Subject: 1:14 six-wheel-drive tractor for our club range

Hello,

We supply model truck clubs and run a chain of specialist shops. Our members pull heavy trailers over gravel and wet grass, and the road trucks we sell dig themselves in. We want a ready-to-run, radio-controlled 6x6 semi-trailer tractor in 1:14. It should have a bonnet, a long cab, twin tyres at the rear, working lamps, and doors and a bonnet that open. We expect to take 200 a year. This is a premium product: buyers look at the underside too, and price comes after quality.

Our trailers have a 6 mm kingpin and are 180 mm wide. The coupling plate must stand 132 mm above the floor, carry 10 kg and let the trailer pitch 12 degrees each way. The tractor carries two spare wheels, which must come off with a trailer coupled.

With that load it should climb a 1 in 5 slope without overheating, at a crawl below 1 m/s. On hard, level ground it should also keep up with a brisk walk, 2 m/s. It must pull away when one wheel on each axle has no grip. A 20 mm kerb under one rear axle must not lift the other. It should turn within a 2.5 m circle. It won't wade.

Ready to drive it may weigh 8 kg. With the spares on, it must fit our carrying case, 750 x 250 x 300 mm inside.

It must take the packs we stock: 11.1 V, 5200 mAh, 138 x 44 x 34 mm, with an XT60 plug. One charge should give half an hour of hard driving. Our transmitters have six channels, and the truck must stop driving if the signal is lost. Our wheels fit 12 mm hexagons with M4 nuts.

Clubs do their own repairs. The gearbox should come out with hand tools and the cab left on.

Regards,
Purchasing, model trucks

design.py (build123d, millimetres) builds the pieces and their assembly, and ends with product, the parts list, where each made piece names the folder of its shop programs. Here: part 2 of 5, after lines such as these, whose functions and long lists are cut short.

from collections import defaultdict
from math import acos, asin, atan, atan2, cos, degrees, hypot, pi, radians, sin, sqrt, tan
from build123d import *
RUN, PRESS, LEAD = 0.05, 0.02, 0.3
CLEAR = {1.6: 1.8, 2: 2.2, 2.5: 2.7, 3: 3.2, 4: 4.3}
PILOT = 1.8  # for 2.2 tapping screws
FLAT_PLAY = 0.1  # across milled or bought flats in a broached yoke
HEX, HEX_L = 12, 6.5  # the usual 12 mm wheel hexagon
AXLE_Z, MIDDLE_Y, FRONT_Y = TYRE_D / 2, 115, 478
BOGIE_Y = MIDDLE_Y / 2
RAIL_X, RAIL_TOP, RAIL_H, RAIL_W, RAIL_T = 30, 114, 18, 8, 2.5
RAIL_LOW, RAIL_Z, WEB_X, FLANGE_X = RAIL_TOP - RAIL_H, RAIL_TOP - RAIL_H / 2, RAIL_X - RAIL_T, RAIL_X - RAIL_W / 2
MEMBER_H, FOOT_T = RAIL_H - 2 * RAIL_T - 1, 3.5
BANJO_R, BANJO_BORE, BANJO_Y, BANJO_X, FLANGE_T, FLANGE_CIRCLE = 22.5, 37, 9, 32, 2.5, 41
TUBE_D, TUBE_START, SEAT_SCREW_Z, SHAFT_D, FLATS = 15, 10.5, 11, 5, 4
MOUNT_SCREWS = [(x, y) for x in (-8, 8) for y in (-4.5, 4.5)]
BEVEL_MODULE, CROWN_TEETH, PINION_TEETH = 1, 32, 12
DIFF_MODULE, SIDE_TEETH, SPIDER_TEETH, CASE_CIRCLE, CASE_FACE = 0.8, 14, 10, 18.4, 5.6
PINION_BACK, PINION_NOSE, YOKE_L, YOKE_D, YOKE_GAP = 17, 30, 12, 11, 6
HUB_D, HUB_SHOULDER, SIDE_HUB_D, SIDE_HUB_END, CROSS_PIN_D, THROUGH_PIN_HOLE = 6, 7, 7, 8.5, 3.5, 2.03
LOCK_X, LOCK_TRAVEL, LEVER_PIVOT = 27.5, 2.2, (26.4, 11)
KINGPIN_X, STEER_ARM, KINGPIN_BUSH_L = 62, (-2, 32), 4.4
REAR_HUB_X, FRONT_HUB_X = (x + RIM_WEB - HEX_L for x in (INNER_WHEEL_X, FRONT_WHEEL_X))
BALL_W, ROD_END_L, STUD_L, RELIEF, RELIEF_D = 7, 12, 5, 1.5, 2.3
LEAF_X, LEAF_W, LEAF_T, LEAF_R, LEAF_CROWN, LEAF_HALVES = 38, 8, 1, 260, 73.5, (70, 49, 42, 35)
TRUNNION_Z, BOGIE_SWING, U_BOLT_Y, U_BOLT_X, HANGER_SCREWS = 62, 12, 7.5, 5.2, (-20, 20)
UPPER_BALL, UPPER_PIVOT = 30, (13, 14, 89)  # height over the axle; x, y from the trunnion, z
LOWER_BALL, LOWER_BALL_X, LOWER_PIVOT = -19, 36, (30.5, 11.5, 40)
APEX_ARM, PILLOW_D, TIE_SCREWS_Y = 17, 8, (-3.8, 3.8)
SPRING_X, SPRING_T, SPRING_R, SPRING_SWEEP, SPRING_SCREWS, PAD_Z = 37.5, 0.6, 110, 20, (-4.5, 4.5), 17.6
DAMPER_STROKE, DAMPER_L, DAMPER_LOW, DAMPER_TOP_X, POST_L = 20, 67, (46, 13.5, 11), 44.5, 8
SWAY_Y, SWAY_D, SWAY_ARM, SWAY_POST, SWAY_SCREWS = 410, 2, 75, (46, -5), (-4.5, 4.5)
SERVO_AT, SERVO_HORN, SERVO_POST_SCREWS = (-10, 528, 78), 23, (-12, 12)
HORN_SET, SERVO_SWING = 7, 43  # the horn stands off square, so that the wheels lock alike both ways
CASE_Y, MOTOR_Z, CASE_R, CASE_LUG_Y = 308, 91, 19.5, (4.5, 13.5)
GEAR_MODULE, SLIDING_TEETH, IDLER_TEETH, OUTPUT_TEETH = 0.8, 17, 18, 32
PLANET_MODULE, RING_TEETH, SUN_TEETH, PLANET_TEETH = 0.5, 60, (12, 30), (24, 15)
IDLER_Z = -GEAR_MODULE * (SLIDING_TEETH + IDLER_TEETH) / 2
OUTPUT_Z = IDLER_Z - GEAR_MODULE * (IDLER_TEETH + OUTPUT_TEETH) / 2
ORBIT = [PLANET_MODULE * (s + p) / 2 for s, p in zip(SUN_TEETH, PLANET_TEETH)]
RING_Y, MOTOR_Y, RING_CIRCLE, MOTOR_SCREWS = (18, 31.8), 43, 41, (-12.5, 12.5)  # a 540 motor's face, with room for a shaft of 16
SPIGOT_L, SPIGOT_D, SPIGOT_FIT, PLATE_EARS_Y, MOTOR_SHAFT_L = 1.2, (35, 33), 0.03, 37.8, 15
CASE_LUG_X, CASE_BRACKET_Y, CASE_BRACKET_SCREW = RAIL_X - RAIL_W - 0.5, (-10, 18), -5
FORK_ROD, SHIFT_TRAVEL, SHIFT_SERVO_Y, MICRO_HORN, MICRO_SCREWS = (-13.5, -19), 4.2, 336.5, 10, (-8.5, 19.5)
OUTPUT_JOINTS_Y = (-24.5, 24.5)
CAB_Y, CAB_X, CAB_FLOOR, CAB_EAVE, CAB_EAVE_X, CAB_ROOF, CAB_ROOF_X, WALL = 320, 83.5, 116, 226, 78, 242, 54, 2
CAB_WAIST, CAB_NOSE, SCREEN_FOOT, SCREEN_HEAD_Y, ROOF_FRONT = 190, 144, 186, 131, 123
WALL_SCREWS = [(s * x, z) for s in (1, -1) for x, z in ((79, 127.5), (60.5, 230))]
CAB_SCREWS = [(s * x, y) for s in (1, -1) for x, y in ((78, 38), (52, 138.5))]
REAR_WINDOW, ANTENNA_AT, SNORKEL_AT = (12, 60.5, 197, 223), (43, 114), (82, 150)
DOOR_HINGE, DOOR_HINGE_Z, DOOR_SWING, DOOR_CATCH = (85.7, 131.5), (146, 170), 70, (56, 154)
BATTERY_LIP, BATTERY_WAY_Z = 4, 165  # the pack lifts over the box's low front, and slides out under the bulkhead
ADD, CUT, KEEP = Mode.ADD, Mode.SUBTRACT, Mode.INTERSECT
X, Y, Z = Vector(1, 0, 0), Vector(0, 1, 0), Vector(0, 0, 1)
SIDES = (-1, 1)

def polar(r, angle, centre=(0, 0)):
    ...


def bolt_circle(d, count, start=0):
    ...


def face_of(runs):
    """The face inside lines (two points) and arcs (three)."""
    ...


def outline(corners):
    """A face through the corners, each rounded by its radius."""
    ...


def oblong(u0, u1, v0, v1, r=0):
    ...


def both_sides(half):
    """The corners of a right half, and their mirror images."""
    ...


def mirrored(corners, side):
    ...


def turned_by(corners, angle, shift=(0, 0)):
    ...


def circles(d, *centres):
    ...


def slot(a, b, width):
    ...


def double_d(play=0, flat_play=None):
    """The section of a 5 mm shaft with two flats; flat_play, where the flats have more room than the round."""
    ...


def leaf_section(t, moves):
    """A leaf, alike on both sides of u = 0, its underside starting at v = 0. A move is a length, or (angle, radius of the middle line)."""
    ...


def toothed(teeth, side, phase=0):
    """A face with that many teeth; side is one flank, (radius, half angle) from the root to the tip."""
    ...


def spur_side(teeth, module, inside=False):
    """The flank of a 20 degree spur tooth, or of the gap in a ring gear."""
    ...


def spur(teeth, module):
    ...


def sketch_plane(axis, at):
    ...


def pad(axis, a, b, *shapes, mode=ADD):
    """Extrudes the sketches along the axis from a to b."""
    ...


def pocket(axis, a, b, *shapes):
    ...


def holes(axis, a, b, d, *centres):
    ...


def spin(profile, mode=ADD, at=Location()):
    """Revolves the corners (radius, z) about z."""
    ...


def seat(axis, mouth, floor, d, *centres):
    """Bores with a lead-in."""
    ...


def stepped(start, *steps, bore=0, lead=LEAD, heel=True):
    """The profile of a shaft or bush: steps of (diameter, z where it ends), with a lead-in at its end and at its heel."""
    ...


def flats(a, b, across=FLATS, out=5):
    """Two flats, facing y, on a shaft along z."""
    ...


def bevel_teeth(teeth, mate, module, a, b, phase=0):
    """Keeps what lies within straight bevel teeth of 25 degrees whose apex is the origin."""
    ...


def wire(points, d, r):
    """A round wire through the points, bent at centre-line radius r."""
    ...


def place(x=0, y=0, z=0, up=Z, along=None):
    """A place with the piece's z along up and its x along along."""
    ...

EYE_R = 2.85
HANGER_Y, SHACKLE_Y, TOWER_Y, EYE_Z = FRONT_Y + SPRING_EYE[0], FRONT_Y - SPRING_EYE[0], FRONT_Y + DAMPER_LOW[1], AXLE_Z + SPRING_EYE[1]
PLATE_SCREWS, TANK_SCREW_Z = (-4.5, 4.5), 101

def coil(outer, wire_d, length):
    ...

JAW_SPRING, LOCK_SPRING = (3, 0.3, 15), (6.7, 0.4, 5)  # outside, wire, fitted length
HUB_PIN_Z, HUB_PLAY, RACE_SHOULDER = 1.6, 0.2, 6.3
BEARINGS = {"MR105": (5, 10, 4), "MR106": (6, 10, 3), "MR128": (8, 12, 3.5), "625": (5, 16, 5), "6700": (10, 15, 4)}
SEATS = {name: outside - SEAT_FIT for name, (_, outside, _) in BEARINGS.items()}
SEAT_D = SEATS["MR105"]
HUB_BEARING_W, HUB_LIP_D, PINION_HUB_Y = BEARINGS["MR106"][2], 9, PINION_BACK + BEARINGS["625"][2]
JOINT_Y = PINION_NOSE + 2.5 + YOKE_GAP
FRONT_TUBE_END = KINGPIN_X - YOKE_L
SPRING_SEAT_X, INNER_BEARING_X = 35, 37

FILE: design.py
def axle_tube(end, bore, bearing_w):
    """Carries the differential's bearing inside and the half shaft's outside."""
    with BuildPart() as part:
        spin(stepped(TUBE_START, (TUBE_D - RUN, BANJO_X), (17, BANJO_X + 1.5), (TUBE_D - 0.1, end), bore=bore))
        holes("z", TUBE_START, INNER_BEARING_X - 1, 10.5)
        seat("z", TUBE_START, TUBE_START + BEARINGS["MR128"][2], SEATS["MR128"])
        seat("z", end, end - bearing_w, SEAT_D)
        pocket("x", 0, TUBE_D, slot((0, LOCK_X - LOCK_TRAVEL), (0, LOCK_X), 3.6))
    return part.part


def make_rear_axle_tube():
    # A second wheel bearing goes in from the inner end; its shoulder keeps the half shaft and the wheels from coming out
    with BuildPart() as part:
        add(axle_tube(REAR_HUB_X, HUB_LIP_D, HUB_BEARING_W))
        spin([(0, INNER_BEARING_X - 1), (5.25, INNER_BEARING_X - 1), (SEAT_D / 2, INNER_BEARING_X - 0.5), (SEAT_D / 2, INNER_BEARING_X + HUB_BEARING_W), (0, INNER_BEARING_X + HUB_BEARING_W)], CUT)
    return part.part


def make_front_axle_tube():
    return axle_tube(FRONT_TUBE_END, 8.5, BEARINGS["MR105"][2])


def stub_steps(hub, stock=0, stud=9):
    """The wheel's end of a shaft: through the bearings and the hexagon, then M4 for the nut."""
    return [(HUB_D + stock, hub + HEX_L - 1.2), (3, hub + HEX_L + 0.3), (4, hub + HEX_L + stud)]


HALF_SHAFT_START, HALF_SHAFT_FLATS, FRONT_SHAFT_END = 1.5, 31, FRONT_TUBE_END + 5.7


def half_shaft_steps(shoulder_d, shoulder, stock):
    """Through the side gear and the lock sleeve, then a collar for the lock's spring and the bearing."""
    return [(SHAFT_D - RUN + stock, SPRING_SEAT_X), (7.5, shoulder - 0.5), (shoulder_d, shoulder)]


def make_rear_half_shaft(stock=0):
    # Hardened to 50 HRC, all but its thread: its flats stay elastic to 13 N m
    with BuildPart() as part:
        spin(stepped(HALF_SHAFT_START, *half_shaft_steps(HUB_SHOULDER, INNER_BEARING_X, stock), *stub_steps(REAR_HUB_X, stock), lead=0.5))
        flats(0, HALF_SHAFT_FLATS, FLATS - RUN + stock)
        holes("x", -4, 4, 2, (0, REAR_HUB_X + HUB_PIN_Z))
    return part.part


def make_front_half_shaft(stock=0):
    # Hardened to 50 HRC
    with BuildPart() as part:
        spin(stepped(HALF_SHAFT_START, *half_shaft_steps(RACE_SHOULDER, FRONT_TUBE_END - 4, stock), (SHAFT_D + stock, FRONT_SHAFT_END), lead=0.5))
        flats(0, HALF_SHAFT_FLATS, FLATS - RUN + stock)
        flats(FRONT_TUBE_END - 0.1, KINGPIN_X, FLATS - 0.03)
    return part.part


CASE_SCREWS, JOURNAL_END, DOG_L = bolt_circle(CASE_CIRCLE, 4, 45), 14.3, 2
PINION_SCREW_Y, PINION_SCREW_SEAT_D = JOINT_Y - YOKE_GAP - 1, 5.9
PINION_JOURNAL, PINION_END, JOURNAL_D = PINION_HUB_Y - 0.1, PINION_SCREW_Y - 0.2, SHAFT_D + 0.008  # within m5
PINION_THREAD = (PINION_END, PINION_END - 6)


def make_crown_wheel():
    # A stock gear for model axles, which is also the lid of the differential case
    bore = SHAFT_D / 2
    with BuildPart() as part:
        spin([(bore, CASE_FACE), (11.6, CASE_FACE), (11.6, 3), (16.2, 3), (16.2, 7.8), (15, 9), (4.6, 9), (4.6, TUBE_START), (4, TUBE_START), (4, JOURNAL_END), (bore, JOURNAL_END)])
        bevel_teeth(CROWN_TEETH, PINION_TEETH, BEVEL_MODULE, 2.5, 15)
        spin(oblong(6.3, 7.5, CASE_FACE - 0.7, CASE_FACE))
        holes("z", CASE_FACE, SIDE_HUB_END + 0.2, SIDE_HUB_D)
        holes("z", CASE_FACE, 9, CLEAR[1.6], *CASE_SCREWS)
    return part.part


def make_differential_case():
    # Its journal ends in the lock's dogs
    with BuildPart() as part:
        spin(stepped(-CASE_FACE, (21.6, 9.5), (9.2, TUBE_START), (BEARINGS["MR128"][0], JOURNAL_END + DOG_L), bore=SHAFT_D))
        holes("z", -CASE_FACE, CASE_FACE, 15.2)
        seat("z", CASE_FACE, SIDE_HUB_END + 0.2, SIDE_HUB_D)
        holes("x", -11, 11, 2.5 - PRESS, (0, 0))
        holes("z", -CASE_FACE, 0, 1.6, *CASE_SCREWS)
        pocket("z", JOURNAL_END, 20, oblong(-5, 5, -1.7, 1.7))
    return part.part


def make_bevel_pinion():
    # The crown wheel's stock mate, one piece with its shaft
    with BuildPart() as part:
        spin(stepped(12, (13.6, PINION_BACK - 0.4), (7.5, PINION_BACK), lead=0))
        bevel_teeth(PINION_TEETH, CROWN_TEETH, BEVEL_MODULE, 11, 18, 180 / PINION_TEETH)
        spin(stepped(PINION_BACK, (JOURNAL_D, PINION_JOURNAL), (SHAFT_D, PINION_END), heel=False))
        flats(PINION_JOURNAL, JOINT_Y)
        holes("z", *PINION_THREAD, 3)
    return part.part


def make_side_gear():
    # A stock gear; its hub runs in the case, and gives the half shaft 7 mm of flats
    with BuildPart() as part:
        pad("z", 2.9, CASE_FACE - 0.1, circles(11.8))
        bevel_teeth(SIDE_TEETH, SPIDER_TEETH, DIFF_MODULE, 2, 6)
        pad("z", HALF_SHAFT_START, 4, circles(6.8))
        spin(stepped(CASE_FACE - 0.1, (SIDE_HUB_D - RUN, SIDE_HUB_END), heel=False))
        pocket("z", 0, SIDE_HUB_END, double_d(0.02))
    return part.part


def make_spider_gear():
    # The side gears' stock mate
    with BuildPart() as part:
        spin(stepped(3.8, (8.8, 6), (4.4, 7.2), bore=2.5 + RUN, lead=0))
        bevel_teeth(SPIDER_TEETH, SIDE_TEETH, DIFF_MODULE, 3, 8)
    return part.part


SLEEVE_END = 30


def make_lock_sleeve():
    # Slides on the half shaft's flats; its tongue enters the case's dogs
    tip = JOURNAL_END + LOCK_TRAVEL + 0.1
    with BuildPart() as part:
        spin(stepped(tip, (8, tip + DOG_L), (10, LOCK_X - 1.3), (7, LOCK_X + 1), (10, SLEEVE_END)))
        flats(0, tip + DOG_L, 3)
        pocket("z", 0, SLEEVE_END, double_d())
    return part.part


def make_lock_spring():
    return coil(*LOCK_SPRING)


LEVER_PIN, LEVER_EYE = (LEVER_PIVOT[0] - LOCK_X, -LEVER_PIVOT[1]), (4.5, 13.3)


def make_lock_lever():
    with BuildPart() as part:
        pad("y", 0, 3, slot((0, 0), LEVER_PIN, 4.6), slot((0, 0), LEVER_EYE, 4.6), circles(8))
        holes("y", 0, 3, 5, (0, 0))
        holes("y", 0, 3, 2 - PRESS, LEVER_PIN)
        holes("y", 0, 3, 1.5, LEVER_EYE)
    return part.part


def bush(length):
    """A screw clamps it, and the lever turns on it."""
    with BuildPart() as part:
        spin(stepped(0, (5 - RUN, length), bore=3.1, lead=0.2, heel=False))
    return part.part


def make_bush_3():
    return bush(3.2)


def make_bush_4():
    # A kingpin; it stands proud of the C hub, so that its screw's head runs clear
    return bush(KINGPIN_BUSH_L)


def make_bush_9():
    return bush(LEAF_W + 1)


SHEATH_AT, SHEATH_R, SHEATH_LUG_R, MOUNT_EAR_X = (8.5, 24.3), 16, 1.7, BALL_W / 2 + 3


def make_rod_mount():
    """Holds the V rod's ball, and the end of the lock cable's sheath. z = 0 lies on the housing."""
    ball, sheath = UPPER_BALL - BANJO_R, SHEATH_AT[1] - BANJO_R
    near, far, top = SHEATH_AT[0] - 2.5, SHEATH_AT[0] + SHEATH_LUG_R, sheath + SHEATH_LUG_R
    with BuildPart() as part:
        pad("z", 0, 2, oblong(-10.5, 10.5, -7, 7, 2))
        for s in SIDES:
            pad("x", s * BALL_W / 2, s * MOUNT_EAR_X, oblong(-3.2, 3.2, 0, ball), circles(6.4, (0, ball)))
        pad("x", -3, 3, [(near, 0), (far, 0), (far, top, SHEATH_LUG_R), (near, top)])  # low and near the ball, so that the V rod swings over it
        holes("x", 0, MOUNT_EAR_X, CLEAR[3], (0, ball))
        holes("x", -MOUNT_EAR_X, 0, 3, (0, ball))
        holes("x", -1, 3, 2.1, (SHEATH_AT[0], sheath))  # the sheath butts on this hole's floor
        holes("x", -3, 3, 1.2, (SHEATH_AT[0], sheath))
        holes("z", 0, 2, CLEAR[2], *MOUNT_SCREWS)
    return part.part


def collar_seat(end):
    """The bore for the axle tube, and the two screws that draw its collar onto the housing. x = 0 lies on the housing."""
    seat("x", 1.5, end, TUBE_D)
    holes("x", 0, 1.5, 17.4, (0, 0))
    holes("x", 0, end, CLEAR[2.5], (0, SEAT_SCREW_Z), (0, -SEAT_SCREW_Z))


SEAT_L = 12
LEAF_SLOPE = degrees(asin(BOGIE_Y / LEAF_R))
LEAF_END_Z = LEAF_CROWN - LEAF_R * (1 - cos(radians(LEAF_SLOPE)))
LEAF_PIN_D, LEAF_POST, LEAF_KEEPER = 2.5, (-3, -0.4), (23.2, 25.7)
KEEPER_RIB_Z, KEEPER_RIB_W, KEEPER_RIB_ANGLE = 19.8, 1.2, 20
LEAF_PIN_Z = LEAF_END_Z - AXLE_Z - LEAF_PIN_D / 2 / cos(radians(LEAF_SLOPE))


def make_spring_seat():
    """The leaf's end rides on a hardened pin, 0.6 under the keeper's crowned rib. The fork is open toward the wheel, and lets the axle roll 17 degrees under the leaf."""
    lug, (under, top), middle = LOWER_BALL_X + BALL_W / 2 - BANJO_X, LEAF_KEEPER, LEAF_X - BANJO_X
    rib = [(x, KEEPER_RIB_Z + abs(x - middle) * tan(radians(KEEPER_RIB_ANGLE)), r) for x, r in ((LEAF_POST[1], 0), (middle, 1.5), (SEAT_L, 0))]
    with BuildPart() as part:
        pad("x", 0, SEAT_L, both_sides([(4, -14), (10.3, -7, 4), (10.3, 7, 4), (3.2, 13, 2), (3.2, top, 1)]))
        pad("x", LEAF_POST[0], 0, both_sides([(3.2, 14.9), (3.2, top, 1)]))
        pad("x", lug, SEAT_L, oblong(-4, 4, LOWER_BALL, -13), circles(8, (0, LOWER_BALL)))
        pocket("y", -4, 4, oblong(LEAF_POST[1], SEAT_L + 1, LEAF_PIN_Z - 0.4, under, 0.8))
        pad("y", -KEEPER_RIB_W / 2, KEEPER_RIB_W / 2, [*rib, (SEAT_L, under), (LEAF_POST[1], under)])
        collar_seat(SEAT_L)
        holes("x", LEAF_POST[0], SEAT_L, LEAF_PIN_D - PRESS, (0, LEAF_PIN_Z))
        holes("x", 0, SEAT_L, CLEAR[3], (0, LOWER_BALL))
    return part.part


C_HUB_L, KNUCKLE_Z = FRONT_TUBE_END - BANJO_X, PAD_Z - 4.2


def c_hub(side):
    # Spring pad and kingpin fork in one; side puts the damper's and the sway post's threads fore and aft
    kingpin = KINGPIN_X - BANJO_X
    with BuildPart() as part:
        pad("z", -PAD_Z, PAD_Z, [(0, -10), (C_HUB_L - 3, -10), (kingpin + 4.5, -4.5, 3.5), (kingpin + 4.5, 4.5, 3.5), (C_HUB_L - 3, 10), (0, 10)])
        pocket("y", -10, 10, oblong(C_HUB_L, 50, -KNUCKLE_Z - 0.1, KNUCKLE_Z + 0.1))
        collar_seat(C_HUB_L)
        holes("x", C_HUB_L - 3, C_HUB_L, 4.8, (0, SEAT_SCREW_Z), (0, -SEAT_SCREW_Z))
        holes("z", -PAD_Z, PAD_Z, 5, (kingpin, 0))
        holes("z", PAD_Z, PAD_Z - 7, 2.5, *((SPRING_X - BANJO_X, y) for y in SPRING_SCREWS))
        holes("z", PAD_Z, PAD_Z - 6.5, 3, (SWAY_POST[0] - BANJO_X, side * SWAY_POST[1]))
        holes("y", side * 10, side * 3.3, 3, (DAMPER_LOW[0] - BANJO_X, DAMPER_LOW[2]))
    return part.part


def make_left_c_hub():
    return c_hub(-1)


def make_right_c_hub():
    return c_hub(1)


STUB_HUB, STEER_ARM_T = FRONT_HUB_X - KINGPIN_X, 4


def make_knuckle():
    # The origin is on the kingpin, x outward
    web = STUB_HUB - 9
    with BuildPart() as part:
        pad("z", -KNUCKLE_Z, KNUCKLE_Z, [(-4.5, -4.5, 4), (web, -7.5, 3), (STUB_HUB, -7.5, 1), (STUB_HUB, 7.5, 1), (web, 7.5, 3), (-4.5, 4.5, 4)])
        pocket("y", -8, 8, oblong(-8, web, -6.8, 6.8))
        pad("z", -KNUCKLE_Z, STEER_ARM_T - KNUCKLE_Z, *(slot((1, 0), (STEER_ARM[0], s * STEER_ARM[1]), 7) for s in SIDES))
        holes("z", -KNUCKLE_Z, KNUCKLE_Z, 3, (0, 0), *((STEER_ARM[0], s * STEER_ARM[1]) for s in SIDES))
        holes("x", web, STUB_HUB, HUB_LIP_D, (0, 0))
        seat("x", web, web + HUB_BEARING_W, SEAT_D)
        seat("x", STUB_HUB, STUB_HUB - HUB_BEARING_W, SEAT_D)
    return part.part


# Drive shafts: the origin of a yoke is the joint's centre, and its pins lie along x

def ears(way, hole):
    """Cuts the fork of a cross joint, whose shaft lies toward way along z."""
    r, floor = YOKE_D / 2 + 1, way * YOKE_GAP
    pocket("z", floor, -floor, oblong(-YOKE_GAP / 2, YOKE_GAP / 2, -r, r))
    pocket("x", -r, r, both_sides([(2.5, -way * 2.5, 2.5), (2.5, floor), (r, floor), (r, -floor)]))
    holes("x", -r, r, hole, (0, 0))


SET_SCREW_Z = 3 - YOKE_L


def make_yoke():
    """Two flats carry the torque; a set screw keeps it on its shaft."""
    with BuildPart() as part:
        spin(stepped(-YOKE_L, (RACE_SHOULDER + 0.7, 0.4 - YOKE_L), (YOKE_D, 2.5), lead=0))
        pocket("z", -YOKE_L, 3, double_d(0.03))
        ears(-1, THROUGH_PIN_HOLE)
        holes("y", 0, YOKE_D, 3, (0, SET_SCREW_Z))
    return part.part


PINION_YOKE_PLAY = (0.03, FLAT_PLAY)  # the round centres it on the bought pinion, and the flats only drive


def make_pinion_yoke():
    # Its hub is the pinion's outer journal; a screw in the pinion's end draws it against the inner bearing
    end, shoulder = PINION_HUB_Y - JOINT_Y, PINION_NOSE - JOINT_Y
    with BuildPart() as part:
        spin([(0, end), (3.7, end), *stepped(end + LEAD, (BEARINGS["MR128"][0], shoulder), (9.2, shoulder + 0.4), (YOKE_D, 2.5), lead=0)[1:]])
        pocket("z", end, 3, double_d(*PINION_YOKE_PLAY))
        holes("z", PINION_SCREW_Y - JOINT_Y, 3, PINION_SCREW_SEAT_D)  # the screw's head lies below the sweep of the fork's ears
        ears(-1, THROUGH_PIN_HOLE)
    return part.part


SLIP_L = 22


def make_slip_yoke():
    with BuildPart() as part:
        spin([(0, -SLIP_L), (4, -SLIP_L), (4.5, 0.5 - SLIP_L), (4.5, -10), (YOKE_D / 2, -9), (YOKE_D / 2, 2.5), (0, 2.5)])
        pocket("z", -SLIP_L, 3, double_d())
        ears(-1, CROSS_PIN_D)
    return part.part


def make_joint_cross():
    """The hardened block of a pin-and-block joint: it takes the ears' thrust, and both pins go right through it."""
    half = YOKE_GAP / 2 - RUN
    with BuildPart() as part:
        pad("z", -2.5, 2.5, oblong(-half, half, -half, half, 1))
        holes("x", -half, half, THROUGH_PIN_HOLE, (0, 0))
        holes("y", -half, half, CROSS_PIN_D, (0, 0))
    return part.part


CROSS_PIN_L = 10.4


def make_cross_pin(stock=0):
    # The thick pin of a joint; the thin one passes through it, and a set screw in its end locks the two
    with BuildPart() as part:
        spin(stepped(-CROSS_PIN_L / 2, (CROSS_PIN_D - RUN + stock, CROSS_PIN_L / 2)))
        holes("z", -2.5, CROSS_PIN_L / 2, 2)
        holes("x", -2, 2, THROUGH_PIN_HOLE, (0, 0))
    return part.part


def forked(*steps, lead=LEAD):
    """A shaft along z that starts in the fork for a joint's thick pin."""
    spin([(0, -2.5), (YOKE_D / 2, -2.5), *stepped(-2.5, *steps, lead=lead)[3:]])
    ears(1, CROSS_PIN_D)


def make_stub_axle():
    with BuildPart() as part:
        forked((YOKE_D, STUB_HUB - 9.5), (HUB_SHOULDER, STUB_HUB - 9), *stub_steps(STUB_HUB, stud=8.5), lead=0.5)  # it ends short of the hub cap
        holes("x", -4, 4, 2, (0, STUB_HUB + HUB_PIN_Z))
    return part.part


OUTPUT_AT = [Vector(0, CASE_Y + y, MOTOR_Z + OUTPUT_Z) for y in OUTPUT_JOINTS_Y]
SHAFT_ENDS = {"rear": (Vector(0, MIDDLE_Y - JOINT_Y, AXLE_Z), Vector(0, JOINT_Y, AXLE_Z)),
              "middle": (OUTPUT_AT[0], Vector(0, MIDDLE_Y + JOINT_Y, AXLE_Z)),
              "front": (OUTPUT_AT[1], Vector(0, FRONT_Y - JOINT_Y, AXLE_Z))}


def drive_shaft(name):
    """From its fork's centre along z; the far end slides in the slip yoke."""
    a, b = SHAFT_ENDS[name]
    end = (b - a).length - YOKE_GAP - 1.5
    slide = end - 18
    with BuildPart() as part:
        forked((YOKE_D, YOKE_GAP + 3.5), (8, slide), (SHAFT_D - RUN, end))
        flats(slide + 0.5, end, FLATS - FLAT_PLAY)
    return part.part


def make_rear_drive_shaft():
    return drive_shaft("rear")


def make_middle_drive_shaft():
    return drive_shaft("middle")


def make_front_drive_shaft():
    return drive_shaft("front")


# Rear suspension: y from the trunnion

# A pin in the hanger ends the saddle's swing at both sides of a wider hole
BOGIE_PIN_D, BOGIE_STOP_D = 2.5, 5.5
BOGIE_PIN_Z = (BOGIE_STOP_D - BOGIE_PIN_D) / 4 / sin(radians(BOGIE_SWING / 2))


def make_bogie_hanger():
    """x from the rail's back, z from its underside. The foot's face stands back, so that the tyres pass the lower rods' screws when the axles roll."""
    x, reach, z = LOWER_PIVOT
    foot, trunnion = z - RAIL_LOW, TRUNNION_Z - RAIL_LOW
    with BuildPart() as part:
        pad("x", -RAIL_W, 0, both_sides([(reach + 4, foot - 4, 3), (reach + 4, foot + 4, 3), (7.5, foot + 9, 4), (7.5, -FOOT_T, 2), (24, -FOOT_T), (24, 0)]))
        pocket("x", x - BALL_W / 2 - RAIL_X, 0, oblong(-2 * reach, 2 * reach, foot - 5, foot + 5.5))
        holes("x", -RAIL_W, 0, 3, (-reach, foot), (reach, foot))
        holes("x", -RAIL_W, 0, 4, (0, trunnion))
        holes("x", -RAIL_W, 0, BOGIE_PIN_D - PRESS, (0, trunnion + BOGIE_PIN_Z))
        holes("x", -RAIL_W, 0, CLEAR[3], *((y, UPPER_PIVOT[2] - RAIL_LOW) for y in TIE_SCREWS_Y))
        holes("z", -FOOT_T, 0, CLEAR[2.5], *((FLANGE_X - RAIL_X, y) for y in HANGER_SCREWS))
    return part.part


def make_bogie_crossmember():
    x, y, _ = UPPER_PIVOT
    face, end = x - BALL_W / 2, RAIL_X - RAIL_W
    with BuildPart() as part:
        pad("z", -5, 5, both_sides([(face - 2.5, -y - 3.5), (face, -y - 2), (face, -7, 2), (end, -7), (end, 7), (face, 7, 2), (face, y + 2), (face - 2.5, y + 3.5)]))
        holes("x", -face, face, 3, (-y, 0), (y, 0))
        for s in SIDES:
            holes("x", s * end, s * (end - 8.5), 3, *((k, 0) for k in TIE_SCREWS_Y))
    return part.part


SADDLE_W = 15.8


def make_trunnion():
    with BuildPart() as part:
        spin(stepped(0, (7 - RUN, SADDLE_W + 0.2), (10, SADDLE_W + 1.2), bore=4.1))
    return part.part


def leaf_circle(lift, drop):
    """The circle that the underside of a leaf lies on; its top is lift above the main leaf's, which is drop above the origin."""
    return circles(2 * (LEAF_R + lift), (0, drop - LEAF_R))


def make_saddle():
    top = LEAF_CROWN - TRUNNION_Z
    with BuildPart() as part:
        pad("x", -SADDLE_W / 2, SADDLE_W / 2, oblong(-10, 10, -6, top + 1, 1))
        pad("x", -SADDLE_W, SADDLE_W, leaf_circle(0, top), mode=KEEP)
        holes("x", -SADDLE_W, SADDLE_W, 7, (0, 0))
        holes("x", -SADDLE_W / 2, 3.5 - SADDLE_W / 2, BOGIE_STOP_D, (0, BOGIE_PIN_Z))
        holes("z", -6, top, CLEAR[2], *((a * U_BOLT_X, b * U_BOLT_Y) for a in SIDES for b in SIDES))
        holes("z", top - 6, top, 2, (0, 0))
    return part.part


def rear_leaf(k):
    r = LEAF_R + (k + 0.5) * LEAF_T
    with BuildPart() as part:
        pad("x", -LEAF_W / 2, LEAF_W / 2, leaf_section(LEAF_T, [(-degrees(LEAF_HALVES[k] / r), r)]))
        holes("z", -1, 2, CLEAR[2], (0, 0))
    return part.part


def make_rear_main_leaf():
    return rear_leaf(0)


def make_rear_second_leaf():
    return rear_leaf(1)


def make_rear_third_leaf():
    return rear_leaf(2)


def make_rear_top_leaf():
    return rear_leaf(3)


PACK_H = len(LEAF_HALVES) * LEAF_T


def make_leaf_pad():
    with BuildPart() as part:
        pad("x", -2.2, 2.2, oblong(-10, 10, -1, 2))
        pad("x", -2.2, 2.2, *(oblong(s * (U_BOLT_Y + k * 1.1), s * (U_BOLT_Y + k * 2.5), 2, 2.8) for s in SIDES for k in SIDES))  # ridges beside the U-bolts
        pocket("x", -3, 3, leaf_circle(PACK_H, -PACK_H))
        holes("z", -1, 2, CLEAR[2], (0, 0))
    return part.part


U_BOLT = [(-U_BOLT_X, 0, -27), (-U_BOLT_X, 0, 1), (U_BOLT_X, 0, 1), (U_BOLT_X, 0, -27)]


def make_u_bolt():
    with BuildPart() as part:
        wire(U_BOLT, 2, 3)
    return part.part


V_ROD_REACH = hypot(BOGIE_Y - UPPER_PIVOT[1], UPPER_PIVOT[2] - AXLE_Z - UPPER_BALL)
V_ROD_ANGLE = degrees(atan2(UPPER_PIVOT[0], V_ROD_REACH))


def make_v_rod_apex():
    """The eye's axis is x; the arms spread about y."""
    with BuildPart() as part:
        pad("z", -2.6, 2.6, *(turned_by([(4.7, -0.6), (9, -2.6), (APEX_ARM, -2.6), (APEX_ARM, 2.6), (9, 2.6), (4.7, 0.6)], 90 + s * V_ROD_ANGLE) for s in SIDES))
        pad("z", -2.6, 2.6, oblong(-2, 2, 4.4, 14.2))
        holes("z", -3, 3, 3, (0, 14.4))
        pad("x", -2, 2, circles(10.4))
        seat("x", 2, -2, PILLOW_D - PRESS)
        for s in SIDES:
            with Locations(place(*polar(APEX_ARM, 90 + s * V_ROD_ANGLE), up=Vector(*polar(1, 90 + s * V_ROD_ANGLE)))):
                Cylinder(1.5, 6.5, align=(Align.CENTER, Align.CENTER, Align.MAX), mode=CUT)
    return part.part


def link_rod(length):
    """Between two shoulders that far apart, with an M3 stud at each end."""
    with BuildPart() as part:
        spin(stepped(-STUD_L, (3, -RELIEF), (RELIEF_D, 0), (4, length), (RELIEF_D, length + RELIEF), (3, length + STUD_L), lead=0.4))
    return part.part


LOWER_ROD_L = hypot(LOWER_BALL_X - LOWER_PIVOT[0], BOGIE_Y - LOWER_PIVOT[1], LOWER_PIVOT[2] - AXLE_Z - LOWER_BALL)
TIE_BALLS = [Vector(s * (KINGPIN_X + STEER_ARM[0]), FRONT_Y - STEER_ARM[1], AXLE_Z - KNUCKLE_Z - BALL_W / 2) for s in SIDES]
DRAG_BALLS = [Vector(*polar(SERVO_HORN, -90 - HORN_SET, SERVO_AT[:2]), SERVO_AT[2] - 15 - BALL_W / 2),
              Vector(KINGPIN_X + STEER_ARM[0], FRONT_Y + STEER_ARM[1], AXLE_Z - KNUCKLE_Z + STEER_ARM_T + POST_L + BALL_W / 2)]


def make_upper_rod():
    return link_rod(hypot(V_ROD_REACH, UPPER_PIVOT[0]) - APEX_ARM - ROD_END_L)


def make_lower_rod():
    return link_rod(LOWER_ROD_L - 2 * ROD_END_L)


def make_tie_rod():
    return link_rod((TIE_BALLS[1] - TIE_BALLS[0]).length - 2 * ROD_END_L)


def make_drag_link():
    return link_rod((DRAG_BALLS[1] - DRAG_BALLS[0]).length - 2 * ROD_END_L)


# Front suspension and steering

def front_leaf(under, sweep, *end):
    """A leaf that lies so many leaves under the main one."""
    with BuildPart() as part:
        pad("x", -LEAF_W / 2, LEAF_W / 2, leaf_section(SPRING_T, [8, (sweep, SPRING_R + under * SPRING_T), *end]))
        holes("z", 0, SPRING_T, CLEAR[2.5], *((0, y) for y in SPRING_SCREWS))
    return part.part


def make_front_main_leaf():
    return front_leaf(0, SPRING_SWEEP, 9, (290, EYE_R))


def make_front_second_leaf():
    return front_leaf(1, 17)


def make_front_third_leaf():
    return front_leaf(2, 10)


def make_spring_plate():
    with BuildPart() as part:
        pad("z", 0, 2, oblong(-LEAF_W / 2, LEAF_W / 2, -8, 8, 1))
        holes("z", 0, 2, CLEAR[2.5], *((0, y) for y in SPRING_SCREWS))
    return part.part


DAMPER_TOP_Z = AXLE_Z + DAMPER_LOW[2] + sqrt(DAMPER_L ** 2 - (DAMPER_LOW[0] - DAMPER_TOP_X) ** 2)


def rail_plate(reach):
    """A plate on the rail's back with an M3 thread that far along y."""
    with BuildPart() as part:
        pad("z", 0, 3, both_sides([(8.5, -4.5, 2), (8.5, 5, 3), (4, reach + 4.5, 3)]))
        holes("z", 0, 3, CLEAR[2.5], *((k, 0) for k in PLATE_SCREWS))
        holes("z", 0, 3, 3, (0, reach))
    return part.part


def make_spring_hanger():
    return rail_plate(RAIL_Z - EYE_Z)


def make_damper_tower():
    return rail_plate(DAMPER_TOP_Z - RAIL_Z)


def make_shackle():
    with BuildPart() as part:
        pad("z", 0, 3, slot((0, 0), (0, RAIL_Z - EYE_Z), 9))
        holes("z", 0, 3, 5, (0, 0))
        holes("z", 0, 3, 3, (0, RAIL_Z - EYE_Z))
    return part.part


def make_ball_post():
    with BuildPart() as part:
        spin([(1.6, 0), (3, 0), (3, POST_L - 2), (2.4, POST_L), (1.6, POST_L)])
    return part.part


GLAND_Z = ROD_END_L + DAMPER_STROKE / 2 + 0.3  # z of the damper's pieces is from the lower ball
PISTON_Z, DAMPER_BORE, SEAL_D = GLAND_Z + 4 + DAMPER_STROKE / 2, 7, 4.7  # squeezes the 3 x 1 O-ring by 15 %


def make_damper_body():
    """Filled to three quarters with 350 cSt silicone oil; the air takes up the rod."""
    top = DAMPER_L - ROD_END_L
    with BuildPart() as part:
        spin(stepped(GLAND_Z + 1, (9, top - 2), (5.5, top), (RELIEF_D, top + RELIEF), (3, top + STUD_L), lead=0.4))
        holes("z", 0, PISTON_Z + 3 + DAMPER_STROKE / 2, DAMPER_BORE)
    return part.part


def make_damper_rod():
    with BuildPart() as part:
        spin(stepped(ROD_END_L - STUD_L, (3, ROD_END_L - RELIEF), (RELIEF_D, ROD_END_L), (3, PISTON_Z), (2.5 + PRESS, PISTON_Z + 3), lead=0.4))
    return part.part


def make_damper_piston():
    with BuildPart() as part:
        spin(stepped(PISTON_Z, (DAMPER_BORE - 0.1, PISTON_Z + 3), bore=2.5, heel=False))
        holes("z", PISTON_Z, PISTON_Z + 3, 1, (2.3, 0))  # the oil's way: about 40 N s/m
    return part.part


def make_damper_gland():
    with BuildPart() as part:
        spin(stepped(GLAND_Z, (9, GLAND_Z + 1), (DAMPER_BORE + PRESS, GLAND_Z + 4), bore=3.1))
        holes("z", GLAND_Z + 1.6, GLAND_Z + 4, SEAL_D)
    return part.part


def make_seal_washer():
    """Shuts the O-ring into the gland."""
    r, z = (SEAL_D + PRESS) / 2, GLAND_Z + 3
    with BuildPart() as part:
        spin([(1.55, z), (r - 0.2, z), (r, z + 0.2), (r, z + 1), (1.55, z + 1)])
    return part.part


SWAY_Z = RAIL_LOW - SWAY_D / 2
SWAY_BAR = [X * -SWAY_POST[0] + Y * SWAY_ARM, X * -SWAY_POST[0], X * SWAY_POST[0], X * SWAY_POST[0] + Y * SWAY_ARM]

def make_anti_roll_bar():
    """Its arms lie level at mid stroke. They stay in the posts' eyes when the axle hangs, and short of the dampers when it is fully up."""
    with BuildPart() as part:
        wire(SWAY_BAR, SWAY_D, 6)
    return part.part


def make_sway_clamp():
    with BuildPart() as part:
        pad("z", -4, 0, oblong(-3, 3, -7.5, 7.5, 1))
        pocket("z", -SWAY_D - RUN, 0, oblong(-4, 4, -SWAY_D / 2 - RUN, SWAY_D / 2 + RUN))
        holes("z", -4, 0, CLEAR[2], *((0, y) for y in SWAY_SCREWS))
    return part.part


def make_sway_post():
    eye = SWAY_Z - AXLE_Z - PAD_Z
    with BuildPart() as part:
        spin(stepped(-STUD_L, (3, -RELIEF), (RELIEF_D, 0), (6, eye + 3.5), lead=0.4))
        flats(eye - 4, eye + 4, 2.5)
        holes("y", -3, 3, 3.2, (0, eye))
    return part.part


SERVO_HOLES = [(10 + a * 24, b * 5) for a in SIDES for b in SIDES]  # the 48 x 10 pattern of a standard servo


def make_servo_post():
    """x from the frame's centre line, z from the rail's underside."""
    foot = SERVO_AT[2] - RAIL_LOW
    with BuildPart() as part:
        pad("x", 20.3, RAIL_X - 0.8, both_sides([(8.5, foot), (8.5, -FOOT_T, 1.6), (15.5, -FOOT_T), (15.5, 0)]))
        holes("z", -FOOT_T, 0, CLEAR[2.5], *((FLANGE_X, y) for y in SERVO_POST_SCREWS))
        holes("z", foot, foot + 8, 3, (24, -5), (24, 5))
    return part.part


# Transfer case and two-speed planetary gearbox: z is the motor's axis, forward from the case's joint face, and y points down

CASE_BOLTS = [*(polar(16.5, -90 + 36 * k) for k in range(-2, 3)), *(polar(17, 90 + 48 * k, (0, -OUTPUT_Z)) for k in range(-2, 3))]
RING_BOLTS = bolt_circle(RING_CIRCLE, 3, 90)
IDLER_AT, OUTPUT_CENTRE, ROD_AT = (0, -IDLER_Z), (0, -OUTPUT_Z), (FORK_ROD[0], -FORK_ROD[1])
ROOM, CASE_REAR, CASE_BOLT_Z, CASE_FRONT, CASE_DOWELS = (-6.5, 6), -12, -10, 11.5, ((-16, 2), (16, 24))


def case_wall(a, b):
    """The outside of a case half, with its ribs."""
    ribs = [turned_by(oblong(17, CASE_R + 0.7, -0.9, 0.9), angle + 18, centre) for centre, angles in (((0, 0), (-180, -144, -108, -72, -36)), (OUTPUT_CENTRE, (0, 48, 96, 144))) for angle in angles]
    pad("z", a, b, slot((0, 0), OUTPUT_CENTRE, 2 * CASE_R), *ribs)


def ring_outline():
    """A circle with a rounded ear for each screw."""
    ear, reach = 3, RING_CIRCLE / 2
    touch = degrees(acos((CASE_R - ear) / reach))
    runs = []
    for middle, bolt in zip((90, 210, 330), RING_BOLTS):
        runs.append([polar(ear, middle + k * touch, bolt) for k in (-1, 0, 1)])
        runs += [[polar(ear, middle + s * touch, bolt), polar(CASE_R, middle + s * touch)] for s in SIDES]
        runs.append([polar(CASE_R, middle + a) for a in (touch, 60, 120 - touch)])
    return face_of(runs)


def gear_room(a, b):
    pocket("z", a, b, slot((0, 0), IDLER_AT, 18), circles(29, OUTPUT_CENTRE), slot(ROD_AT, (-7, 1), 9), [(0, 0), ROD_AT, (-9, 27), OUTPUT_CENTRE])


def make_transfer_case_rear():
    with BuildPart() as nose:
        spin([(0, CASE_REAR), (13.5, CASE_REAR), (7.5, CASE_REAR - 6), (7.5, CASE_REAR - 8), (0, CASE_REAR - 8)])
        pad("z", -25, CASE_REAR, circles(15), *(turned_by(oblong(-14, 14, -0.5, 0.5), 22.5 * k) for k in range(8)), mode=KEEP)
    with BuildPart() as part:
        case_wall(CASE_REAR, 0)
        add(nose.part)
        gear_room(ROOM[0], 0)
        holes("z", -14, 0, 11.5)
        seat("z", -14, -18, SEAT_D)
        holes("z", -18.5, 0, 8)
        seat("z", ROOM[0], ROOM[0] - 4, SEAT_D, IDLER_AT, OUTPUT_CENTRE)
        holes("z", ROOM[0] - 4.4, 0, 8, IDLER_AT)
        holes("z", CASE_REAR, 0, 8, OUTPUT_CENTRE)
        holes("z", CASE_REAR, 0, 5, ROD_AT)
        holes("z", CASE_REAR, 0, CLEAR[2], *CASE_BOLTS)
        holes("z", CASE_REAR, CASE_BOLT_Z, 4.2, *CASE_BOLTS)
        holes("z", -4.5, 0, 2 + SPIGOT_FIT, *CASE_DOWELS)
    return part.part


def make_transfer_case_front():
    lug = MOTOR_Z - RAIL_Z
    with BuildPart() as part:
        case_wall(0, CASE_FRONT)
        pad("z", 0, RING_Y[0], ring_outline(), oblong(-CASE_LUG_X, CASE_LUG_X, lug - MEMBER_H / 2, lug + MEMBER_H / 2))
        gear_room(0, ROOM[1])
        holes("z", 0, RING_Y[0], 13)
        seat("z", 14.7, 10, SEATS["6700"])
        holes("z", 14.7, RING_Y[0], 30)
        seat("z", RING_Y[0], RING_Y[0] - SPIGOT_L - 0.2, SPIGOT_D[0])  # centres the ring gear
        holes("z", 0, 5, 2 - PRESS, *CASE_DOWELS)
        seat("z", ROOM[1], ROOM[1] + 4, SEAT_D, IDLER_AT, OUTPUT_CENTRE)
        holes("z", 0, ROOM[1] + 4.4, 8, IDLER_AT)
        holes("z", 0, CASE_FRONT, 8, OUTPUT_CENTRE)
        holes("z", 0, CASE_FRONT, 5, ROD_AT)
        holes("z", 0, 6, 2, *CASE_BOLTS)
        holes("z", RING_Y[0] - 7.2, RING_Y[0], 2, *RING_BOLTS)
        for s in SIDES:
            holes("x", s * CASE_LUG_X, s * (CASE_LUG_X - 8), 3, *((lug, z) for z in CASE_LUG_Y))
    return part.part


def make_gearbox_bracket():
    """Fills a rail's channel, so that the gearbox passes between the flanges and drops out after four screws. The lock cables pass in its rebate."""
    with BuildPart() as part:
        pad("y", *CASE_BRACKET_Y, oblong(CASE_LUG_X, WEB_X, -MEMBER_H / 2, MEMBER_H / 2))
        pocket("y", *CASE_BRACKET_Y, *(oblong(CASE_LUG_X + 1.3, WEB_X, s * 3.2, s * MEMBER_H) for s in SIDES))
        holes("x", CASE_LUG_X, WEB_X, CLEAR[3], *((y, 0) for y in CASE_LUG_Y))
        holes("x", CASE_LUG_X, WEB_X, 2.5, (CASE_BRACKET_SCREW, 0))
    return part.part


def gear_shaft(teeth, face, ends, stock):
    # A gear cut on its shaft, which stands between two bearings
    root, journal = GEAR_MODULE * (teeth - 3), SHAFT_D + stock
    with BuildPart() as part:
        spin(stepped(ends[0], (journal, ROOM[0]), (RACE_SHOULDER, face[0]), (root, face[1]), (RACE_SHOULDER, ROOM[1]), (journal, ends[1]), lead=LEAD + stock / 2))
        pad("z", *face, spur(teeth, GEAR_MODULE))
    return part.part


IDLER_FACE, OUTPUT_FACE, SLIDING_FACE = (-6, 3.4), (-4, 2), (-1.6, 3.4)
IDLER_ENDS, OUTPUT_ENDS = (ROOM[0] - 4, ROOM[1] + 4), (OUTPUT_JOINTS_Y[0] + YOKE_GAP + 0.3, OUTPUT_JOINTS_Y[1] - YOKE_GAP - 0.3)
SLIDING_BORE, SLIDING_ENDS = SHAFT_D + 0.03, (SLIDING_FACE[0] - DOG_L, SLIDING_FACE[1] + 4 + DOG_L)


def make_idler_gear(stock=0):
    return gear_shaft(IDLER_TEETH, IDLER_FACE, IDLER_ENDS, stock)


def make_output_gear(stock=0):
    rear, front = OUTPUT_ENDS
    with BuildPart() as part:
        add(gear_shaft(OUTPUT_TEETH, OUTPUT_FACE, OUTPUT_ENDS, stock))
        flats(rear, OUTPUT_JOINTS_Y[0] + YOKE_L)
        flats(OUTPUT_JOINTS_Y[1] - YOKE_L, front)
    return part.part


SHIFT_DOGS, DOG_ANGLE, DOG_D, DOG_BORE = 3, 35, 9.8, 5.5  # they pass each other over 50 degrees in every 120


def dog_gaps(z, phase):
    """Leaves the shift's dogs standing from z up."""
    pitch = 360 / SHIFT_DOGS
    gap = [(0, 0), *(polar(8, a) for a in (DOG_ANGLE / 2, pitch / 2, pitch - DOG_ANGLE / 2))]
    pocket("z", z, z + DOG_L, *(turned_by(gap, phase + pitch * k) for k in range(SHIFT_DOGS)))


def make_sliding_gear(stock=0):
    # Its front dogs take the low carrier, its rear dogs the high hub
    back, front = SLIDING_FACE
    with BuildPart() as part:
        spin(stepped(SLIDING_ENDS[0], (10, front), (8, front + 2.2), (11.4, front + 4), (10, SLIDING_ENDS[1]), bore=SLIDING_BORE - stock, lead=0.2))
        pad("z", back, front, spur(SLIDING_TEETH, GEAR_MODULE))
        holes("z", back, front, SLIDING_BORE - stock)
        for z in (back - DOG_L, front + 4):
            dog_gaps(z, 0)
    return part.part


HIGH_HUB_SCREW_Z, HIGH_DOGS_Z, LOW_DOGS_Z = -11, -8, 7.6


def make_high_hub():
    # Its dogs are hardened
    with BuildPart() as part:
        spin(stepped(-14, (RACE_SHOULDER + 0.7, -13.6), (10, HIGH_DOGS_Z + DOG_L), bore=SHAFT_D + 0.03, lead=0))
        holes("z", HIGH_DOGS_Z - 0.6, 0, DOG_BORE)
        dog_gaps(HIGH_DOGS_Z, 30)
        holes("y", -6, 0, 3, (0, HIGH_HUB_SCREW_Z))
    return part.part


LOW_PLATE, HIGH_PLATE, PLANET_W = (15, 18), (23.4, 26.4), 5
CARRIER_BUSH_D, CARRIER_BUSH_L = 7, 7


def make_low_carrier():
    # Its dogs are hardened
    with BuildPart() as part:
        spin(stepped(LOW_DOGS_Z, (10, 14), (11.4, LOW_PLATE[0]), (28.5, LOW_PLATE[1]), bore=DOG_BORE, heel=False))
        spin([(DOG_D / 2, LOW_DOGS_Z), (6, LOW_DOGS_Z), (6, 10), (5, 10), (DOG_D / 2, LOW_DOGS_Z + DOG_L - LEAD)], CUT)  # the bearing passes over the dogs
        holes("z", LOW_PLATE[1] - CARRIER_BUSH_L, LOW_PLATE[1], CARRIER_BUSH_D)
        dog_gaps(LOW_DOGS_Z, 30)
        holes("z", *LOW_PLATE, 3 - PRESS, *bolt_circle(2 * ORBIT[1], 3))
    return part.part


def make_carrier_bush():
    # The centre shaft's front bearing, which lies between a shoulder and the second sun
    with BuildPart() as part:
        spin(stepped(0, (CARRIER_BUSH_D + 2 * PRESS, CARRIER_BUSH_L), bore=SHAFT_D + RUN, heel=False))
    return part.part


def make_high_carrier():
    with BuildPart() as part:
        spin(stepped(HIGH_PLATE[0], (28, HIGH_PLATE[1])))
        pocket("z", *HIGH_PLATE, double_d())
        holes("z", *HIGH_PLATE, 3 - PRESS, *bolt_circle(2 * ORBIT[0], 3))
    return part.part


def make_centre_shaft():
    with BuildPart() as part:
        spin(stepped(-18, (SHAFT_D, LOW_PLATE[1] + 0.2), (SHAFT_D + PRESS, HIGH_PLATE[1])))
        flats(LOW_PLATE[1] + 0.2, 30, FLATS + PRESS)
        flats(HIGH_HUB_SCREW_Z - 2.2, HIGH_HUB_SCREW_Z + 2.2)
    return part.part


def plain_gear(teeth, width, bore):
    with BuildPart() as part:
        pad("z", 0, width, spur(teeth, PLANET_MODULE))
        pocket("z", 0, width, bore)
    return part.part


def make_second_sun():
    return plain_gear(SUN_TEETH[1], PLANET_W + 0.2, double_d())


def make_first_planet():
    return plain_gear(PLANET_TEETH[0], PLANET_W, circles(3.03))


def make_second_planet():
    return plain_gear(PLANET_TEETH[1], PLANET_W, circles(3.03))


RING_ENDS = (RING_Y[0] - SPIGOT_L, RING_Y[1] + SPIGOT_L)


def make_ring_gear():
    # One ring for both stages. Its spigot centres it on the case, and its recess centres the motor plate
    with BuildPart() as part:
        pad("z", RING_Y[0], RING_ENDS[1], ring_outline())
        pad("z", RING_ENDS[0], RING_Y[0], circles(SPIGOT_D[0] - SPIGOT_FIT))
        pocket("z", *RING_ENDS, toothed(RING_TEETH, spur_side(RING_TEETH, PLANET_MODULE, inside=True)))
        seat("z", RING_ENDS[1], RING_Y[1] - 0.1, SPIGOT_D[1])
        holes("z", *RING_ENDS, CLEAR[2], *RING_BOLTS)
    return part.part


MOTOR_SCREW_Z = MOTOR_Y - 4


def make_motor_plate():
    # Deep enough for the hub of a stock pinion
    with BuildPart() as part:
        pad("z", RING_Y[1], RING_ENDS[1], circles(SPIGOT_D[1] - SPIGOT_FIT))
        pad("z", RING_ENDS[1], PLATE_EARS_Y, ring_outline())
        pad("z", PLATE_EARS_Y, MOTOR_Y, circles(36))
        seat("z", MOTOR_Y, RING_Y[1], 13.03)
        holes("z", RING_ENDS[1], PLATE_EARS_Y, CLEAR[2], *RING_BOLTS)
        holes("z", RING_Y[1], MOTOR_Y, CLEAR[3], *((x, 0) for x in MOTOR_SCREWS))
        holes("z", RING_Y[1], MOTOR_SCREW_Z, 6, *((x, 0) for x in MOTOR_SCREWS))
    return part.part


FORK_Z = (SLIDING_FACE[1] + RUN, SLIDING_FACE[1] + 2.2 - RUN)


def make_shift_fork():
    with BuildPart() as part:
        pad("z", *FORK_Z, [(2, -6.3, 1), (-5.7, -6.3, 5), (-16, 17), (-10.5, 19), (-7.5, 7, 2), (-4, 5.7), (2, 5.7, 0.6)])
        pocket("z", *FORK_Z, slot((0, 0), (8, 0), 8.3))
        pad("z", -1.5, FORK_Z[1], circles(8, ROD_AT))
        holes("z", -1.5, FORK_Z[1], 5, ROD_AT)
    return part.part


SHIFT_PIN_Z = SHIFT_SERVO_Y - CASE_Y + SHIFT_TRAVEL / 2
FORK_FIT = 0.025  # within H7/s6
SHIFT_SPRING, SHIFT_GIVE, SLIDER_WEB, STEM_D = (3.6, 0.4, 10), 2, 6, 2.5  # 1 N/mm each: dogs that butt are pressed with 3.6 N, half the servo's rating
STEM_HALF = SLIDER_WEB / 2 + SHIFT_SPRING[2]
CLIP = (1.9, 4.5, 0.5)  # a DIN 6799 clip: groove, outside, thickness


def make_shift_rod():
    # The slider floats on its stem between two springs, one on the shoulder and one on a clip
    groove, stem = SHIFT_PIN_Z + STEM_HALF, STEM_D - RUN
    with BuildPart() as part:
        spin(stepped(-9, (5 - RUN, -1.5), (5 + FORK_FIT, FORK_Z[1]), (5 - RUN, SHIFT_PIN_Z - STEM_HALF), (stem, groove - RUN), (CLIP[0], groove + CLIP[2]), (stem, groove + 2)))
    return part.part


def make_shift_slider():
    # A screw in the servo's horn runs in its groove. It goes home at once, and a spring sends the gear after it when the dogs come into line
    half = STEM_HALF - SHIFT_GIVE
    with BuildPart() as part:
        spin(stepped(-half, (6.8, -1.05), (3.6, 1.05), (6.8, half), bore=STEM_D))
        for s in SIDES:
            holes("z", s * SLIDER_WEB / 2, s * half, SHIFT_SPRING[0] + 0.2)
    return part.part


def make_shift_spring():
    return coil(*SHIFT_SPRING)


# Cab: y from its rear wall, z from the floor

TUMBLE = degrees(atan2(CAB_X - CAB_EAVE_X, CAB_EAVE - CAB_WAIST))
RAKE = degrees(atan2(CAB_NOSE - SCREEN_HEAD_Y, CAB_EAVE - SCREEN_FOOT))
SCREEN_PLACE = place(0, (CAB_NOSE + SCREEN_HEAD_Y) / 2, (CAB_EAVE + SCREEN_FOOT) / 2, up=Vector(0, cos(radians(RAKE)), sin(radians(RAKE))), along=-X)


def cab_side(inset=0):
    return [(CAB_X - inset, CAB_FLOOR), (CAB_X - inset, CAB_WAIST, 150), (CAB_EAVE_X - inset, CAB_EAVE)]


def door_outline(gap=0):
    return [(52 - gap, 122 - gap, 3), (92, 122 - gap, 3), (104, 136 - gap, 3), (129 + gap, 136 - gap, 1), (129 + gap, 184, 8), (121 + gap, 222.5 + gap, 3), (52 - gap, 222.5 + gap, 3)]


def lay(at, a, b, *shapes, mode=ADD):
    """Extrudes sketches that lie in a slanted place."""
    with BuildPart() as feature:
        pad("z", a, b, *shapes)
    add(at * feature.part, mode=mode)


WIPER_X, WIPER_Z = (-44, -4, 36), 183


def cab_profile(inset=0):
    """Seen from the side."""
    return [(WALL - inset, CAB_FLOOR), (CAB_NOSE - inset, CAB_FLOOR), (CAB_NOSE - inset, SCREEN_FOOT), (SCREEN_HEAD_Y - inset, CAB_EAVE), (WALL - inset, CAB_EAVE)]


def floor_boss(x, y):
    pad("z", CAB_FLOOR, CAB_FLOOR + 8, circles(7.6, (x, y)))
    holes("z", CAB_FLOOR, CAB_FLOOR + 7, PILOT, (x, y))


def make_cab_front():
    # Bulkhead, cowl and windscreen frame, between the sides
    with BuildPart() as part:
        pad("y", WALL, CAB_NOSE, both_sides(cab_side(WALL)))
        pad("x", -90, 90, cab_profile(), mode=KEEP)
        pocket("x", -90, 90, cab_profile(WALL))
        lay(SCREEN_PLACE, -1, 0.6, both_sides([(78, -20.6, 7), (73.6, 19.7, 7)]))  # bead
        lay(SCREEN_PLACE, -4, 1, both_sides([(75, -18, 5), (71, 17, 5)]), mode=CUT)
        lay(SCREEN_PLACE, -1, 1, both_sides([(76.7, -19.4, 6), (72.5, 18.5, 6)]), mode=CUT)
        pocket("y", CAB_NOSE - 4, CAB_NOSE, oblong(-42, 42, CAB_FLOOR, BATTERY_WAY_Z))
        holes("y", CAB_NOSE - 4, CAB_NOSE + 1, 1.3, *((x, WIPER_Z) for x in WIPER_X))
        pad("y", CAB_NOSE, HOOD_ROWS[0][0] - 0.6, outline(hood_section(HOOD_ROWS[0], 0)) - outline(hood_section(HOOD_ROWS[0], WALL)))  # cowl
        for s in SIDES:
            floor_boss(s * CAB_SCREWS[1][0], CAB_SCREWS[1][1])
    return part.part


def cab_wall(side):
    """Pillars and sill round the door, with its hinge knuckles and its catch."""
    (hx, hy), (x, z) = DOOR_HINGE, WALL_SCREWS[0]
    with BuildPart() as part:
        pad("y", WALL, CAB_NOSE, mirrored([*cab_side(), *cab_side(WALL)[::-1]], side))
        pad("x", -90, 90, cab_profile(), mode=KEEP)
        pad("x", side * CAB_X, side * (CAB_X + 0.5), oblong(WALL, 60, 134, 135.5))  # crease
        pocket("x", -90, 90, door_outline(0.5))
        floor_boss(side * CAB_SCREWS[0][0], CAB_SCREWS[0][1])
        pad("y", WALL, WALL + 7, circles(6, (side * x, z)))
        holes("y", WALL, WALL + 6, PILOT, (side * x, z))
        y, z = DOOR_CATCH
        pad("z", z - 4, z + 4, mirrored([(76, y - 10), (82, y - 10), (82, y - 5), (79, y - 5), (79, y + 3.5), (76, y + 3.5)], side))
        holes("x", side * 79, side * 77, 3.2, DOOR_CATCH)
        for z in DOOR_HINGE_Z:
            for k in SIDES:
                pad("z", z + k * 3.2, z + k * 7, circles(4, (side * hx, hy)), mirrored([(hx, hy - 1.5), (hx, hy + 2), (82, hy + 5), (82, hy - 1.5)], side))
            holes("z", z - 7, z + 7, 1.6, (side * hx, hy))
    return part.part


def make_left_cab_side():
    return cab_wall(-1)


def make_right_cab_side():
    return cab_wall(1)


def gable(inset=0):
    return [(CAB_EAVE_X + 1.5 - 2 * inset, CAB_EAVE), (CAB_ROOF_X - inset / 3, CAB_ROOF - inset)]


def make_rear_wall():
    x0, x1, z0, z1 = REAR_WINDOW
    ribs = [(0, 9, 141, 224), *((s * x, w, a, b) for s in SIDES for x, w, a, b in ((15, 4, 175, 190), (27, 5, 165, 191), (44, 6, 139, 192), (61, 6, 139, 192), (73.5, 3, 140, 204)))]
    with BuildPart() as part:
        pad("y", 0, WALL, both_sides([*cab_side(), *gable(WALL + 0.2)]))
        pad("y", -0.8, 0, *(slot((x, a + w / 2), (x, b - w / 2), w) for x, w, a, b in ribs), both_sides([(53, 228.5, 1), (45, 233, 1.5)]))
        chamfer(part.edges().group_by(Axis.Y)[0], 0.5)
        pad("y", -0.8, 0, circles(3, *((s * x, z) for s in SIDES for x, z in ((33, 131), (48, 131), (56.5, 134), (73, 131), (55.5, 156), (78, 133.5), (78, 137.5)))))
        for s in SIDES:
            pocket("y", -1, WALL, oblong(s * x0, s * x1, z0, z1, 4), oblong(s * 18.5, s * 25, 148, 156.5))
            loft([sketch_plane("y", y) * outline(oblong(s * (14 + k), s * (29 - k), 141 + k, 161 - k)) for y, k in ((0, 0), (1.1, 2.5))], mode=CUT)
        pocket("y", -1, WALL, oblong(-23, 23, 121, 129, 1))
        holes("y", -1, WALL, 2.4, *WALL_SCREWS)
        pad("y", WALL, WALL + 4, oblong(-76, 76, 168, 169.5), oblong(-0.75, 0.75, 135, 236), *(oblong(s * 66, s * 67.5, 160, 226) for s in SIDES))  # stiffeners
    return part.part


def make_rear_window():
    x0, x1, z0, z1 = REAR_WINDOW
    with BuildPart() as part:
        pad("z", 0, 1, oblong((x0 - x1) / 2 - 2, (x1 - x0) / 2 + 2, (z0 - z1) / 2 - 2, (z1 - z0) / 2 + 2, 5))
    return part.part


STAY_FOOT = Vector(70, 128, 230)  # the snorkel's stay, in the roof
STAY_WAY = (Vector(*SNORKEL_AT, STAY_FOOT.Z) - STAY_FOOT).normalized()

HANDLE_X = (35, 51)
BROW_PLACE = place(0, (SCREEN_HEAD_Y + ROOF_FRONT) / 2 + 2, (CAB_EAVE + CAB_ROOF) / 2, up=Vector(0, CAB_ROOF - CAB_EAVE, SCREEN_HEAD_Y - ROOF_FRONT).normalized(), along=-X)
